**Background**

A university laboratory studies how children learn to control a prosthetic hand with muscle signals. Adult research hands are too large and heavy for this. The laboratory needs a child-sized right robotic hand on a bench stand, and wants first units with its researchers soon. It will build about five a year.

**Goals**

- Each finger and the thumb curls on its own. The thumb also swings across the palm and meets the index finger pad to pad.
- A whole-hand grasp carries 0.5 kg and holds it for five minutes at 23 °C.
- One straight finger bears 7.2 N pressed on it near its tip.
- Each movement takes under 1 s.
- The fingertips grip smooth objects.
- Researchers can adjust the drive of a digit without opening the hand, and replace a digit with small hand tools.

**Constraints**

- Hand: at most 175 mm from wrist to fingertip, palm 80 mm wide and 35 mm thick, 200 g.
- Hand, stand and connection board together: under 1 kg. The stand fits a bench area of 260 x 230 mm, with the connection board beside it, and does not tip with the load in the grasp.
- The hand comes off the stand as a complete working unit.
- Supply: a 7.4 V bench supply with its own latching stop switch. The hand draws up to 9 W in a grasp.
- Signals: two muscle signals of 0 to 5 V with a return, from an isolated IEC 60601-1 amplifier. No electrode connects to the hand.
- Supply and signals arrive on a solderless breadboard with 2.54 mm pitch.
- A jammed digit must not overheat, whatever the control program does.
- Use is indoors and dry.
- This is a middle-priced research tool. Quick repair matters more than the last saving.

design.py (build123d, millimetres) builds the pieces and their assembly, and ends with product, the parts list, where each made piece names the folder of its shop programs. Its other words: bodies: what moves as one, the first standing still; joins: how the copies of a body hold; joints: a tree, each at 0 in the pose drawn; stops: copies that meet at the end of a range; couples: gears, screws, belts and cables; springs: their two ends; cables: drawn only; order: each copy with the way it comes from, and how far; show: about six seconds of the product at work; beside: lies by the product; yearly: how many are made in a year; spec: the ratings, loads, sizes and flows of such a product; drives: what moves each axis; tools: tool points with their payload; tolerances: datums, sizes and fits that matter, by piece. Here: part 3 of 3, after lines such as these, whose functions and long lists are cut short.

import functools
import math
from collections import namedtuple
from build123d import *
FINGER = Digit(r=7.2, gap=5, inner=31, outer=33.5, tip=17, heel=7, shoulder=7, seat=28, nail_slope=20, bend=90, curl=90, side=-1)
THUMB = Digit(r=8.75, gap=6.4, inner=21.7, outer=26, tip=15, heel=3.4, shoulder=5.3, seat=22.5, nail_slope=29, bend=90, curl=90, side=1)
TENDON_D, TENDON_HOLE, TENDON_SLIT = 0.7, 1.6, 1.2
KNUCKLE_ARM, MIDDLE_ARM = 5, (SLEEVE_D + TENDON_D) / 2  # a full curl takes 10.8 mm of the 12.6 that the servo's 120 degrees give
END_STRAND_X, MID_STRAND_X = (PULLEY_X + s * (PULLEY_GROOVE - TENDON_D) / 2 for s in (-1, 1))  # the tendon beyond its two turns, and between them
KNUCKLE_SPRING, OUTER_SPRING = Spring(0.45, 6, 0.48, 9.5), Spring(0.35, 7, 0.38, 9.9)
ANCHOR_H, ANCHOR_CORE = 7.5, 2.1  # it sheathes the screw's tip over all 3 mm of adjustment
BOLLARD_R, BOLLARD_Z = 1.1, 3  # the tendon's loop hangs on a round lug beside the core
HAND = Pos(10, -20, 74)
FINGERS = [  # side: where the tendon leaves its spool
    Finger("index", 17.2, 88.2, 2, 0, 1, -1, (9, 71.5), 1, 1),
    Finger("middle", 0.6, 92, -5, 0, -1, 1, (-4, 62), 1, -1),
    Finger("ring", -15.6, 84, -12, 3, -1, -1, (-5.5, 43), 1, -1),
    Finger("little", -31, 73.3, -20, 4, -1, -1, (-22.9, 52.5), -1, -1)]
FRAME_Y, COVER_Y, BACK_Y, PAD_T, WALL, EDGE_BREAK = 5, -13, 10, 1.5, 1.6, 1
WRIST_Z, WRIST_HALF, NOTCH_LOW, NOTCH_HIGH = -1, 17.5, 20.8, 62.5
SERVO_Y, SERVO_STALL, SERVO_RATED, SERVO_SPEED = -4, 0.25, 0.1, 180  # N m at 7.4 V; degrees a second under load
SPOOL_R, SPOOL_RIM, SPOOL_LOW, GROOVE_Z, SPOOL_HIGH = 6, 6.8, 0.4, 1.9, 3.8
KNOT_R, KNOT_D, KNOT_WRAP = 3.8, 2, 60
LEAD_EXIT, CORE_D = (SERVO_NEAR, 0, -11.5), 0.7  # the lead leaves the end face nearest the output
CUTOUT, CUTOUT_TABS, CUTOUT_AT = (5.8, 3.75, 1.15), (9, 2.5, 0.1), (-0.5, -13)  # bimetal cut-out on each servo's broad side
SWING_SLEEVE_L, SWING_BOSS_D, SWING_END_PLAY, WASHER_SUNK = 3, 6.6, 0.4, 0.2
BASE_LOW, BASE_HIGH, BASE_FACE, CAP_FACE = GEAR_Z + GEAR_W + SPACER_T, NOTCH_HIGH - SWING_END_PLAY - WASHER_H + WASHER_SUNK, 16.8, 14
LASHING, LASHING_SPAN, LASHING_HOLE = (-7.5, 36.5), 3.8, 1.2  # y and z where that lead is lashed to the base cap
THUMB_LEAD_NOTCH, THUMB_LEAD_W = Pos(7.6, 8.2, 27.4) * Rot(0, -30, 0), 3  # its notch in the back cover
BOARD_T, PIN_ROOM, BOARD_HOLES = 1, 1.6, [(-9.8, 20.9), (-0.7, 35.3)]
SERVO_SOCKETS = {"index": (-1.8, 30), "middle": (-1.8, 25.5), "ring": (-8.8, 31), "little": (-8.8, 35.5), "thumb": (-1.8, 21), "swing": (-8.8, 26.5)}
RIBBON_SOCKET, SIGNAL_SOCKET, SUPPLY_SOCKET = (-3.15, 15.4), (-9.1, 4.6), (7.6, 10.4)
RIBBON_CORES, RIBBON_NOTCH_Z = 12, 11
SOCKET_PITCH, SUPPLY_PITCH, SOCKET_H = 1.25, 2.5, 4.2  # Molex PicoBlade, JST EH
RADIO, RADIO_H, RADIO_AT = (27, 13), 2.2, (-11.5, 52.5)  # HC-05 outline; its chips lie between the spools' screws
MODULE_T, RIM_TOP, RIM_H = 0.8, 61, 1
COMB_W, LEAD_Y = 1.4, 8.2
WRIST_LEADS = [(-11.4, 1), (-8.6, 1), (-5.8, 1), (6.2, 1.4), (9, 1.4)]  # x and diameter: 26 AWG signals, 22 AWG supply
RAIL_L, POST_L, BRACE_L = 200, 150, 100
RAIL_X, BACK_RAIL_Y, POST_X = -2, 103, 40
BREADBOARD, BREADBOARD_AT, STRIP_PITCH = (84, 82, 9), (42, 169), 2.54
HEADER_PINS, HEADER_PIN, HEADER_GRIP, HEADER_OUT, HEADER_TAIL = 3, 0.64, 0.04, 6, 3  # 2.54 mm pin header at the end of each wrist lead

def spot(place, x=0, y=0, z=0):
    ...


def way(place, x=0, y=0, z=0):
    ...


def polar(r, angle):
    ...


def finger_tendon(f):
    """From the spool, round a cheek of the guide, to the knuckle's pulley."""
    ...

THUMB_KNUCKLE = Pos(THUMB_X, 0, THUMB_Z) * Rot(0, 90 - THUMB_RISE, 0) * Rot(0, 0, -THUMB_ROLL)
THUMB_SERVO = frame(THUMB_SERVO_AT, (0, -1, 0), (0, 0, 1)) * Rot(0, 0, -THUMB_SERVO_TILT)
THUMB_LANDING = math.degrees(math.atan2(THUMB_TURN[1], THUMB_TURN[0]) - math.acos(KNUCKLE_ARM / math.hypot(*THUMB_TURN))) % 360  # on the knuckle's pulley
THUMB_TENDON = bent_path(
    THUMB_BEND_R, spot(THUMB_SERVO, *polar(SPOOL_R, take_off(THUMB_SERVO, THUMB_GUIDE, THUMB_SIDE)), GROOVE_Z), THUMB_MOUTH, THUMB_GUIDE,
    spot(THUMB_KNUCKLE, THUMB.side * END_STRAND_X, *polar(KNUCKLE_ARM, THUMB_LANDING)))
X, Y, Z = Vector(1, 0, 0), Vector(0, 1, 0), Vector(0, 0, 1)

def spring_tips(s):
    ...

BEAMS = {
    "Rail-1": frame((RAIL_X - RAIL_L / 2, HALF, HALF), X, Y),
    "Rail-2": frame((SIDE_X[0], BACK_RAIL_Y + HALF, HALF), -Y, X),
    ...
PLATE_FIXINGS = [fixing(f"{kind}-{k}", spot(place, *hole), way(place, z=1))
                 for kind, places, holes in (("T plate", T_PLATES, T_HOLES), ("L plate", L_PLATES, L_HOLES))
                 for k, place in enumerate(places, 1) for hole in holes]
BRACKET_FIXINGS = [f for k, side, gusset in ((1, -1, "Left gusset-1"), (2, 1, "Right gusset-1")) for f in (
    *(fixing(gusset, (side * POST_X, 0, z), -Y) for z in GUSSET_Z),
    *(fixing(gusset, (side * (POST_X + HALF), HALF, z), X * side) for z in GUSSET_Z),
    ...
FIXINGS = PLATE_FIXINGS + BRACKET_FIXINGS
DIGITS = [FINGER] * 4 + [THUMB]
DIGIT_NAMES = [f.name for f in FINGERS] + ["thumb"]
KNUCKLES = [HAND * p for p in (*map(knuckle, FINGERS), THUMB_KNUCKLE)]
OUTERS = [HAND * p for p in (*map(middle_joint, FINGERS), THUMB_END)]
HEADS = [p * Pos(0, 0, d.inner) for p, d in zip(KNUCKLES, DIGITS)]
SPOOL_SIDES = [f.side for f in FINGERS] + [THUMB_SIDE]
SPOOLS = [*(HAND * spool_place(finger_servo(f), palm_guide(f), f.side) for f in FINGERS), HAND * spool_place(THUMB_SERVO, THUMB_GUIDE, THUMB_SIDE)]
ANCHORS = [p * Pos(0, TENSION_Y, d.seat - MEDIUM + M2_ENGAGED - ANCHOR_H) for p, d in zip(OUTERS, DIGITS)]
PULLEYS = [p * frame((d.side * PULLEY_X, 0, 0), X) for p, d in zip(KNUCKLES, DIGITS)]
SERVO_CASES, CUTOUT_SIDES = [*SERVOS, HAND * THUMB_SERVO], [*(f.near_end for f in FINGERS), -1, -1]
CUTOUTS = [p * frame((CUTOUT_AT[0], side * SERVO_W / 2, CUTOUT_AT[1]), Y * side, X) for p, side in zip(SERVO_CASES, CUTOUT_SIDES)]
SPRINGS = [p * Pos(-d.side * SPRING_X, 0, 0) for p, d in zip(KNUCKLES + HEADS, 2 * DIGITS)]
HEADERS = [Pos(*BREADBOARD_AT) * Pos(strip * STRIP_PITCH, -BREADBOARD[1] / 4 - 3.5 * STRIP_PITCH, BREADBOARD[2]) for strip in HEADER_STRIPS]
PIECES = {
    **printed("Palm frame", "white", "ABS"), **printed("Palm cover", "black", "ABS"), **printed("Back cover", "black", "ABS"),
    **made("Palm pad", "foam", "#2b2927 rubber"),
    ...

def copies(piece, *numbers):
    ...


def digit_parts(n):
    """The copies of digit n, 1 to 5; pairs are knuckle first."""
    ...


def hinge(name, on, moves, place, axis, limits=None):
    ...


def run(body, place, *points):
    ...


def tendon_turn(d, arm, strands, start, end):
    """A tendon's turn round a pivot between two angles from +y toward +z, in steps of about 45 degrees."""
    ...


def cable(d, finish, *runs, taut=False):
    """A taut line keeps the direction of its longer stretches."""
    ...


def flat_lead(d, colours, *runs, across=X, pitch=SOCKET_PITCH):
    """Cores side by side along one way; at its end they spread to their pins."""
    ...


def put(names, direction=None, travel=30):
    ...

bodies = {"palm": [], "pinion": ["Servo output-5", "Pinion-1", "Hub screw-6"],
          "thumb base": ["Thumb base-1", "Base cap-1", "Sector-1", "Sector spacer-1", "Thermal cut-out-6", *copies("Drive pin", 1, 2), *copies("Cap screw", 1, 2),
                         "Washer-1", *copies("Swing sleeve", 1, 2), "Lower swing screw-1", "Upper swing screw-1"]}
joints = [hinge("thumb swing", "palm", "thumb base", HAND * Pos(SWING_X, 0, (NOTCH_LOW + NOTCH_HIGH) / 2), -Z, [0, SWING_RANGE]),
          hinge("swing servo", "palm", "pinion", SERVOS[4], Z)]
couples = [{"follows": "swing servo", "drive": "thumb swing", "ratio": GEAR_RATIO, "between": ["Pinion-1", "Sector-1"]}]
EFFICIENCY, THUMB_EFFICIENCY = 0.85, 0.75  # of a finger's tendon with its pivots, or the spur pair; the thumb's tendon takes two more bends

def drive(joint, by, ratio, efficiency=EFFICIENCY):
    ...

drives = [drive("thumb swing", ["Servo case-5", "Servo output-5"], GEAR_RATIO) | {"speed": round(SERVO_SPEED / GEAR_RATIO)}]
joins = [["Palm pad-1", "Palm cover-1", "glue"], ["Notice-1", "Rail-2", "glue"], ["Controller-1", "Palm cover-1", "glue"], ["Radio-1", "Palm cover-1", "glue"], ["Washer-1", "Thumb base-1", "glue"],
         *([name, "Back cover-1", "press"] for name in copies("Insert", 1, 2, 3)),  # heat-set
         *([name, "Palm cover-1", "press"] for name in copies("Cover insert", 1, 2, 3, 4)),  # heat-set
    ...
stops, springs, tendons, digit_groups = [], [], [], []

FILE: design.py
for k, (name, d) in enumerate(zip(DIGIT_NAMES, DIGITS)):
    p, is_thumb = digit_parts(k + 1), d is THUMB
    parent, inner, tip, drum = "thumb base" if is_thumb else "palm", f"{name} inner", f"{name} outer", f"{name} spool"
    first, second = f"{name} knuckle", "thumb end joint" if is_thumb else f"{name} middle joint"
    bent = 0 if is_thumb else FINGERS[k].bent
    # The matched springs share the bend evenly while the digit is free; once an object stops one joint, the other closes on
    share = (d.curl - bent) / d.bend
    drawn = KNUCKLE_ARM + share * MIDDLE_ARM  # tendon for one radian of the knuckle
    winding, idler = drawn / SPOOL_R, f"{name} pulley"
    bodies[parent] += [p.case, p.sleeves[0], p.pivots[0], p.springs[0]]
    # The tendon turns the knuckle's pulley; the outer sleeve goes round with the segment in which the tendon ends.
    bodies |= {inner: [*p.inner, p.springs[1]], tip: [p.outer, p.cap, p.anchor, p.tensioner, p.sleeves[1], p.pivots[1]],
               drum: [p.output, p.horn, p.spool, p.hub_screw], idler: [p.pulley]}
    # The silicone cures cold round the print; it does not bond, but is keyed under the nail.
    joins += [[p.cap, p.outer, "overmould"], [p.spool, p.horn, "glue"], *([other, p.inner[0], "glue"] for other in p.inner[1:])]
    # The thumb's knuckle is free to 90 degrees, but an empty thumb comes to lie on the palm at about 65.
    joints += [hinge(first, parent, inner, KNUCKLES[k], X, [0, d.bend]), hinge(second, inner, tip, OUTERS[k], X, [-bent, d.curl - bent]),
               hinge(f"{name} servo", parent, drum, SPOOLS[k], Z * -SPOOL_SIDES[k]), hinge(idler, parent, idler, PULLEYS[k], Z)]
    couples += [{"follows": second, "drive": first, "ratio": share, "cable": True},
                {"follows": f"{name} servo", "drive": first, "ratio": winding, "cable": True},
                {"follows": idler, "drive": first, "ratio": drawn / KNUCKLE_ARM, "cable": True}]
    # At rated torque a finger's knuckle has 71 N mm, of which the open finger with its payload and spring asks about 60; the middle joint has 26 and asks 22 (25 when shut).
    drives.append(drive(first, [p.case, p.output], KNUCKLE_ARM / SPOOL_R, THUMB_EFFICIENCY if is_thumb else EFFICIENCY) | {"speed": round(SERVO_SPEED / winding)})
    stops += [{"joint": first, "at": 0, "between": [p.inner[0], "Thumb base-1" if is_thumb else "Palm frame-1"]},
              {"joint": second, "at": -bent, "between": [p.outer, p.inner[-1]]}]
    springs += [{"copy": copy, "from": [a, spot(place, *spring_tips(s)[0])], "to": [b, spot(place, *spring_tips(s)[1])]}
                for copy, s, a, b, place in ((p.springs[0], KNUCKLE_SPRING, parent, inner, SPRINGS[k]), (p.springs[1], OUTER_SPRING, inner, tip, SPRINGS[k + 5]))]
    wrap = [(*polar(SPOOL_R, SPOOL_SIDES[k] * KNOT_WRAP * part), GROOVE_Z) for part in (0.05, 0.3, 0.65, 1)]
    guide = [edge @ 0 for edge in (THUMB_TENDON if is_thumb else finger_tendon(FINGERS[k])).order_edges()[1:]]
    slant = math.degrees(math.asin((KNUCKLE_ARM - MIDDLE_ARM) / d.inner))
    near = tendon_turn(d, KNUCKLE_ARM, (END_STRAND_X, MID_STRAND_X), THUMB_LANDING if is_thumb else 180, -180 - slant)
    far = tendon_turn(d, MIDDLE_ARM, (MID_STRAND_X, END_STRAND_X), 180 - slant, -200)
    # Braided polyethylene line. It ends in a loop round the anchor's lug; the knot under the lug is left out
    loop_x, loop_r = d.side * (ANCHOR_CORE + TENDON_D / 2), BOLLARD_R + TENDON_D / 2
    bight = [(loop_x, y, BOLLARD_Z + z) for y, z in (polar(loop_r, angle) for angle in range(180, -1, -45))]
    loop = [(loop_x, 0, -2.5), (loop_x, -loop_r, 0), *bight, (loop_x, loop_r, 0), (loop_x, TENDON_D / 2, -2)]
    tendons.append(cable(TENDON_D, "#2f8a55 plastic", run(drum, SPOOLS[k], (KNOT_R, 0, GROOVE_Z), wrap[0]), run(parent, SPOOLS[k], *wrap[1:]), run(parent, HAND, *guide),
                         run(parent, KNUCKLES[k], *near[:3]), run(inner, KNUCKLES[k], near[3]), run(idler, KNUCKLES[k], near[4]), run(inner, KNUCKLES[k], *near[5:]),
                         run(inner, HEADS[k], *far[:-3]), run(tip, OUTERS[k], *far[-3:]), run(tip, ANCHORS[k], *loop), taut=True))
    along, sideways = way(KNUCKLES[k], z=1), way(KNUCKLES[k], x=1)
    digit_groups += [
        {"group": drum, "steps": [put(p.spool), put(p.horn, -Y)]},
        {"group": tip, "steps": [put(p.outer), {"put": [p.cap], "in_place": "poured"}, put(p.anchor, way(OUTERS[k], z=-1)), put(p.tensioner, way(OUTERS[k], z=1))]},
        {"group": name, "steps": [put(p.inner[0]), *([] if is_thumb else [put(p.inner[1:3], along), put(p.inner[3], along)]),
                                  put(p.pulley, way(KNUCKLES[k], y=-1)), put(p.springs[0], -along), put(p.sleeves[0], sideways),
                                  put(p.springs[1], along), put(p.sleeves[1], sideways),
                                  put(f"@{tip}", way(OUTERS[k], z=1)), put(p.pivots[1], sideways * (1 if is_thumb else FINGERS[k].middle_head))]}]

# ---------------------------------------------------------------- leads
PLUG_Y, MODULE_Y = FRAME_Y + BOARD_T + SOCKET_H, COVER_Y + WALL + MODULE_T
SERVO_WAYS = {
    "index": [(16, 7.9, 70.9), (17.2, 7.9, 68.5), (14.4, 7.9, 66), (9, 8.2, 65.6), (4.6, 9, 62), (2.2, 9.2, 55), (1.9, 9.2, 46), (1.3, 10.4, 39), (-0.4, 11.9, 33.5)],
    "middle": [(2.8, 7.4, 60.8), (3, 7.2, 58), (1.8, 7.2, 54), (1.2, 7.6, 47), (0.6, 9, 39.6), (-2.6, 11.6, 35), (-3.6, 12.5, 30), (-2.6, 12, 27)],
    "ring": [(1.2, 6.6, 41.8), (1.4, 6.8, 39.4), (-2.2, 8.8, 37.6), (-5.2, 11.4, 35.2), (-7.2, 11.9, 32.8)],
    "little": [(-29.4, 7.9, 51.5), (-29.8, 7.9, 48.5), (-27.4, 8, 41.8), (-25.2, 8.3, 39.3), (-22.4, 9.8, 37.3), (-16, 10.8, 37.3), (-11.5, 12, 36.4)]}
# The thumb servo's lead lies flat on the base and is lashed to its cap. From there a free loop, longest as drawn, runs ahead of the swinging base to the back cover.
THUMB_LEAD = [(31.5, 7.2, 47.7), (30.3, 7, 42.2), (29.9, 4.2, 38.4), (32.8, -2, 38.2), (33.6, -8.5, 38.2), (32.8, -11.6, 38.4), (30.2, -13.3, 38), (26, -13.3, 36.2),
              (21, -13.2, 35), (17, -13.2, 35.2), (14.4, -12.2, 35.8), (13.4, -10.4, 36.2), (CAP_FACE - CORE_D / 2, *LASHING), (12, -4.5, 36.5)]
THUMB_LOOP = [(10.6, 7, 31), *(spot(THUMB_LEAD_NOTCH, x) for x in (WALL, -WALL)), (3.4, 9.6, 24.6), (1.6, 11.6, 22), (-0.4, 12, 21)]
# In a servo's own coordinates, the cut-out toward +y: out of the end face and round the corner; and the supply core's way back from the far tab.
ROUND_CORNER = [LEAD_EXIT, (6.1, 0.8, -11.5), (6.6, 3, -11.5), (5.8, 5.2, -11.5)]
CUTOUT_RETURN = [(-6.8, 4.7, -11.8), (-5.4, 4.7, -10.3), (3, 4.7, -10.2), (5.2, 4.4, -10.2), (6.6, 1.5, -10.4)]


def servo_lead(name, n, *runs):
    """Ground, supply and pulse; the pulse pins of the sockets face the middle of the board. The supply core is cut, and soldered to the cut-out's tabs."""
    (x, z), body = SERVO_SOCKETS[name], "thumb base" if name == "thumb" else "palm"
    on_servo = lambda points: run(body, SERVO_CASES[n], *((u, CUTOUT_SIDES[n] * v, w) for u, v, w in points))
    near_tab, far_tab = (run(body, CUTOUTS[n], (s * (CUTOUT[0] + CUTOUT_TABS[0]) / 4, 0, CUTOUT[2] / 2)) for s in (1, -1))
    passes = name not in SERVO_WAYS  # the lead runs over the cut-out; a finger servo's turns away from it
    start = on_servo(ROUND_CORNER if passes else [LEAD_EXIT])
    ground, supply, pulse = flat_lead(CORE_D, ["#8a3c20", "#d0452a", "#e2762f"], start, *runs, run("palm", HAND, (x, PLUG_Y, z)), across=X if x < RIBBON_SOCKET[0] else -X)
    onward = supply["through"][len(start) + 2 * passes:]
    feed = cable(CORE_D, supply["finish"], far_tab, on_servo([(-6, 5.2, -11)] if passes else CUTOUT_RETURN), [p[:2] for p in onward])
    return [ground, cable(CORE_D, supply["finish"], on_servo([*ROUND_CORNER[:3], (5, 4.7, -12.8)]), near_tab), feed, pulse]


servo_leads = [
    *(core for n, f in enumerate(FINGERS) for core in servo_lead(f.name, n, run("palm", HAND, *SERVO_WAYS[f.name]))),
    *servo_lead("swing", 4, run("palm", HAND, (10, -8, 5.6), (4, -7.8, 6.2), (-2, -7.4, 5.6), (-10.5, -7, 4), (-13.2, -5.4, 3.4), (-14, -0.6, 3), (-14.4, 2.5, 3.2),
                                (-14.1, 6, 3.7), (-13.3, 9.8, 5.6), (-11.8, 11, 12), (-11, 11.8, 19), (-9.6, 11.9, 24))),
    *servo_lead("thumb", 5, run("thumb base", HAND, *THUMB_LEAD), run("palm", HAND, *THUMB_LOOP)),
    cable(TENDON_D, "#2f8a55 plastic", run("thumb base", HAND * Pos(CAP_FACE, *LASHING),  # the lashing, an offcut of tendon knotted behind the cap
                                           *((x, 0, s * LASHING_SPAN / 2) for x, s in ((2.3, -1), (0, -1), (-1, -0.6), (-1, 0.6), (0, 1), (2.3, 1)))))]
module_leads = [
    *flat_lead(0.5, ["grey"] * RIBBON_CORES,
               run("palm", HAND, (-13.5, MODULE_Y, 8), (-14.2, -5, 7.6), (-14.5, 1, 7.6), (-14.5, 5, 7.6), (-13.9, 7.6, 7.6), (-11, 9.8, 8), (-5.6, 11.4, 10.6),
                   (RIBBON_SOCKET[0], 11.9, RIBBON_SOCKET[1] - 1.6), (RIBBON_SOCKET[0], PLUG_Y, RIBBON_SOCKET[1]))),
    *flat_lead(0.5, ["grey"] * 4, run("palm", HAND * Pos(RADIO_AT[0], 0), (0, MODULE_Y, 34), (0, -9.3, 35.4), (0, -9.3, 38.2), (0, -9.3, 42.4), (0, -9.3, 45.2), (0, MODULE_Y, 46.8)))]
WRIST_STARTS = [*([(SIGNAL_SOCKET[0] + k * SOCKET_PITCH, PLUG_Y + rise, SIGNAL_SOCKET[1] - drop) for rise, drop in ((0, 0), (1.9, 1), (0.2, 2.4))] for k in (-1, 0, 1)),
                *([(SUPPLY_SOCKET[0] + k * SUPPLY_PITCH / 2, LEAD_Y, SUPPLY_SOCKET[1] - 3)] for k in (-1, 1))]
HARNESS = [  # wire, sleeve, the sleeved stretch under the wrist, the way on over the front rail, colour of the boot on its header
    ("#1f8a62", "#e3c21c", [(-8, -19, 67), (-12, -20, 60), (-12.6, -20, 53)], [(-12, -17, 44), (-5, -4, 31), (8, 17, 20)], "#e3c21c"),
    ("#c8402f", "#b8362f", [(-2, -18, 62), (0, -14, 48), (0, -4, 29)], [(3, 6, 21), (11, 18, 18)], "#b8362f"),
    ("#2b3f86", "#27356e", [(3, -16, 62), (3, -11, 45), (9, 1, 30)], [(16, 9, 21), (20, 19, 18)], "#27356e"),
    ("#c8402f", "#b8362f", [(12, -17, 64), (7, -10, 40), (4.5, -4.2, 20.5)], [(4.6, -1.5, 16.6), (6, 5, 16.4), (14, 18, 16.4)], "#b8362f"),
    ("#c8402f", "#e3c21c", [(16, -17, 64), (13.5, -11, 42), (12, -4.6, 24)], [(14, -1, 18), (18, 6, 16.4), (23, 18, 16.4)], "#27356e")]
wrist_leads, lead_sleeves = [], []
for k, (start, (x, lead_d), (wire, colour, sleeved, onward, boot), header_at) in enumerate(zip(WRIST_STARTS, WRIST_LEADS, HARNESS, HEADERS)):
    lane = 10 + 3 * k
    far = [(lane, 45, 9), (lane, 75, 12), (lane, BACK_RAIL_Y, 30), ((lane + header_at.position.X) / 2, 126, 48),
           *(spot(header_at, 0, y, z) for y, z in ((-1, 29), (0, 19), (0, STRIP_PITCH + HEADER_TAIL)))]
    lead = cable(lead_d, f"{wire} plastic", run("palm", HAND, *start, (x, LEAD_Y, WRIST_Z + 2.2), (x, LEAD_Y, WRIST_Z - 0.5)), run("palm", Location(), *sleeved, *onward, *far))
    wrist_leads.append(lead)
    if lead_d < COMB_W:  # a rubber collar of 1.8, squeezed in the comb
        lead_sleeves.append({"d": COMB_W, "finish": "black rubber", "through": lead["through"][len(start):][:2]})
    lead_sleeves += [{"d": d, "finish": f"{shade} rubber", "through": stretch} for d, shade, stretch in (
        (4, colour, lead["through"][len(start) + 2:][:len(sleeved)]), (4, boot, lead["through"][-3:]),
        (6.5, boot, [["palm", spot(header_at, z=z), -Z] for z in (9, STRIP_PITCH)]))]  # the lead is soldered across all three pins; its flat boot is drawn round


# ---------------------------------------------------------------- order of assembly
def slot_nuts(name):
    return [put([f"Slot nut-{n}" for n, f in enumerate(FIXINGS, 1) if f.beam == name], way(BEAMS[name], z=1), RAIL_L + 10)]


def screws_of(holder):
    """One step for each direction that the holder's screws go in from."""
    steps = {}
    for piece, fixings in (("Plate screw", PLATE_FIXINGS), ("Bracket screw", BRACKET_FIXINGS)):
        for n, f in enumerate(fixings, 1):
            if f.holds == holder:
                steps.setdefault(tuple(round(c) for c in way(f.place, z=1)), []).append(f"{piece}-{n}")
    return [put(names, direction, 10) for direction, names in steps.items()]


def fixed(holder, direction):
    return [put(holder, direction), *screws_of(holder)]


def braced_post(n, gusset):
    return [put(f"@Post-{n} with nuts", Z), *fixed(f"L plate-{n + 2}", -Y), put(f"@Brace-{n} with nuts", Y + Z), *fixed(gusset, -Y)]


THUMB_POCKET = way(THUMB_SERVO, y=1)
order = [
    *digit_groups,
    *({"group": f"{f.name} drive", "steps": [put([f"Servo case-{n}", f"Servo output-{n}"]), put(f"Thermal cut-out-{n}", Z)]} for n, f in enumerate(FINGERS, 1)),
    {"group": "swing drive", "steps": [put(["Servo case-5", "Servo output-5"]), put("Thermal cut-out-5", -Y), put("Pinion-1", Z), put("Hub screw-6", Z)]},
    {"group": "thumb drive", "steps": [put(["Thumb servo case-1", "Thumb servo output-1"]), put("Thermal cut-out-6", -THUMB_POCKET), put("@thumb spool", -Y), put("Hub screw-5", -Y)]},
    {"group": "pinned sector", "steps": [put("Sector-1"), put("Sector spacer-1", Z), put(copies("Drive pin", 1, 2), Z)]},
    {"group": "whole thumb", "steps": [
        # hinged on and curled, the thumb gives the line that reaches its spool outside the base
        put("Thumb base-1"), put("@thumb", way(THUMB_KNUCKLE, z=1)), put("Thumb knuckle screw-1", way(THUMB_KNUCKLE, x=1)), put("@thumb drive", THUMB_POCKET),
        put("Base cap-1", THUMB_POCKET), put(copies("Cap screw", 1, 2), -X), put("@pinned sector", -Z), put("Washer-1", Z)]},
    {"group": "front", "steps": [put("Palm cover-1"), put(copies("Cover insert", 1, 2, 3, 4), Y), put(["Controller-1", "Radio-1"], Y), put("Palm pad-1", -Y)]},
    {"group": "back", "steps": [put("Back cover-1"), put(copies("Insert", 1, 2, 3), Y)]},
    {"group": "hand", "steps": [
        put("Palm frame-1"), put("@swing drive", -Y), put(copies("Ear screw", 9, 10), -Z),
        {"put": ["@whole thumb"], "path": [[0, 0, SWING_END_PLAY / 2], [1.8, 0, 0], [0, -40, 0]]}, put("Swing sleeve-1", -Z), put("Lower swing screw-1", -Z),
        put("Swing sleeve-2", Z, 45), put("Upper swing screw-1", Z, 45),
        # the driver reaches an inner finger's pivot over the empty forks beside it
        *(step for k in (1, 2, 0, 3) for step in (put(f"@{FINGERS[k].name}", way(KNUCKLES[k], z=1)),
                                                  put(f"Pivot screw-{k + 1}", way(KNUCKLES[k], FINGERS[k].knuckle_head), 40))),
        *(put(f"@{f.name} drive", Y) for f in FINGERS), put(copies("Ear screw", *range(1, 9)), Y),
        *(put(f"@{f.name} spool", -Y) for f in FINGERS), put(copies("Hub screw", 1, 2, 3, 4), -Y),
        put("Breakout board-1", Y), put(copies("Board screw", 1, 2), Y), put("@front", -Y), put("@back", Y), put(copies("Cover screw", 1, 2, 3, 4), Y)]},
    *({"group": f"{name} with nuts", "steps": [put(name), *slot_nuts(name)]} for name in BEAMS),
    # Both shoes are screwed to their braces from the left: the right one comes first and the side rails last, so the driver has a free run.
    put("@Rail-1 with nuts"), *braced_post(2, "Right gusset-1"), put("@Rail-4 with nuts", Y), *fixed("Brace shoe-2", Z),
    *braced_post(1, "Left gusset-1"), *fixed("Brace shoe-1", Z),
    put("@Rail-2 with nuts", -X), *fixed("T plate-1", Z), *fixed("L plate-1", Z), put("@Rail-3 with nuts", X), *fixed("T plate-2", Z), *fixed("L plate-2", Z),
    put("Notice-1", Z), *fixed("Hand mount-1", Y), put("@hand", -Y, 50), put(copies("Mount screw", 1, 2, 3), Y), put("Breadboard-1", Z),
    put(copies("Lead header", 1, 2, 3, 4, 5), Z)]

product = {
    "name": "Child-sized prosthetic robot hand on its bench stand",
    "yearly": 5,
    "pieces": PIECES, "bodies": bodies, "joins": joins, "joints": joints, "stops": stops, "couples": couples, "springs": springs, "drives": drives,
    # 0.5 kg in a whole-hand grasp, shared by the five digits
    "tools": [{"on": digit_parts(k + 1).cap, "at": spot(place, 0, -d.r, d.outer - d.tip + 3), "payload_kg": 0.1} for k, (place, d) in enumerate(zip(OUTERS, DIGITS))],
    # Servo rail: 7.4 V from a bench supply set to 6 A, which is left out; its latching switch is the stop. Closing a grasp takes 1.2 A, everything stalled 2.75 A.
    # Each pole crosses the breadboard on three pins and three strips, 0.92 A a contact. Two 22 AWG wrist leads bring it to J1 (3 A),
    # the fast 3 A fuse F1, which a short opens, and Q1, which blocks swapped leads.
    # Logic rail: 3.3 V, 0.05 A from the controller's own regulator, fed by J8 through a fuse, diode and store of its own; a second ribbon serves the radio.
    # Six servos, 0.45 A each at stall, each with its own driver and potentiometer: three-wire leads from J2 to J7, pulses from the controller by J8.
    # A shunt and U1 report the servos' current to the controller by J8, 1 V an ampere, so it sees each digit stall as it steps them in turn.
    # No brakes and no fans: its program, which is left out, eases a stalled servo. Holding the payload takes 0.34 W a servo on smooth current: 46 to 58 C in a 23 C room.
    # Whatever the program does, a servo's own cut-out opens its supply at 72 C, and that digit lets go: after 8 minutes of holding on chopped current (1.1 W),
    # within 2 minutes at stall (3.3 W). The ABS round it stays under 80 C.
    # Two muscle signals of 0 to 5 V and their return: three wrist leads to J9 from the laboratory's battery-powered, isolated
    # IEC 60601-1 amplifier, which is left out. No electrode is wired to the hand.
    # The leads end in keyed plugs at J1 to J9 and are soldered to the modules; plugs and pads are left out
    "cables": tendons + servo_leads + module_leads + wrist_leads + lead_sleeves,
    "beside": ["Breadboard-1"],
    "tolerances": {"together": [["Sector", "Sector spacer"]]},
    # Each tendon is knotted to its spool and threaded before that spool is covered; lines and leads have no steps of their own
    "order": order,
    "show": [{"move": {"thumb swing": 75, "thumb knuckle": 18, "index knuckle": 65.7}, "seconds": 1.2},
             {"move": {"thumb knuckle": 0, "index knuckle": 0}, "seconds": 0.7},
             {"move": {"thumb swing": 90, "middle knuckle": 72, "ring knuckle": 72, "little knuckle": 72}, "seconds": 1},
             {"move": {"thumb swing": 35, "index knuckle": 66}, "seconds": 1},
             {"move": {"thumb knuckle": 45}, "seconds": 0.8},
             {"move": {"thumb swing": 0, **{f"{name} knuckle": 0 for name in DIGIT_NAMES}}, "seconds": 1.3}],
    # 177 g for the hand, and an estimate of 720 g for stand, mount and breadboard; the two bought bench clamps are left out
    "spec": {"grams": 177 + 720, "volts": 7.4, "watts": 9,
             "loads": [{"on": "Finger outer-2", "newtons": 7.2, "way": Y, "at": spot(OUTERS[1], z=FINGER.seat)}]},  # the strongest grasp, against one open finger
}
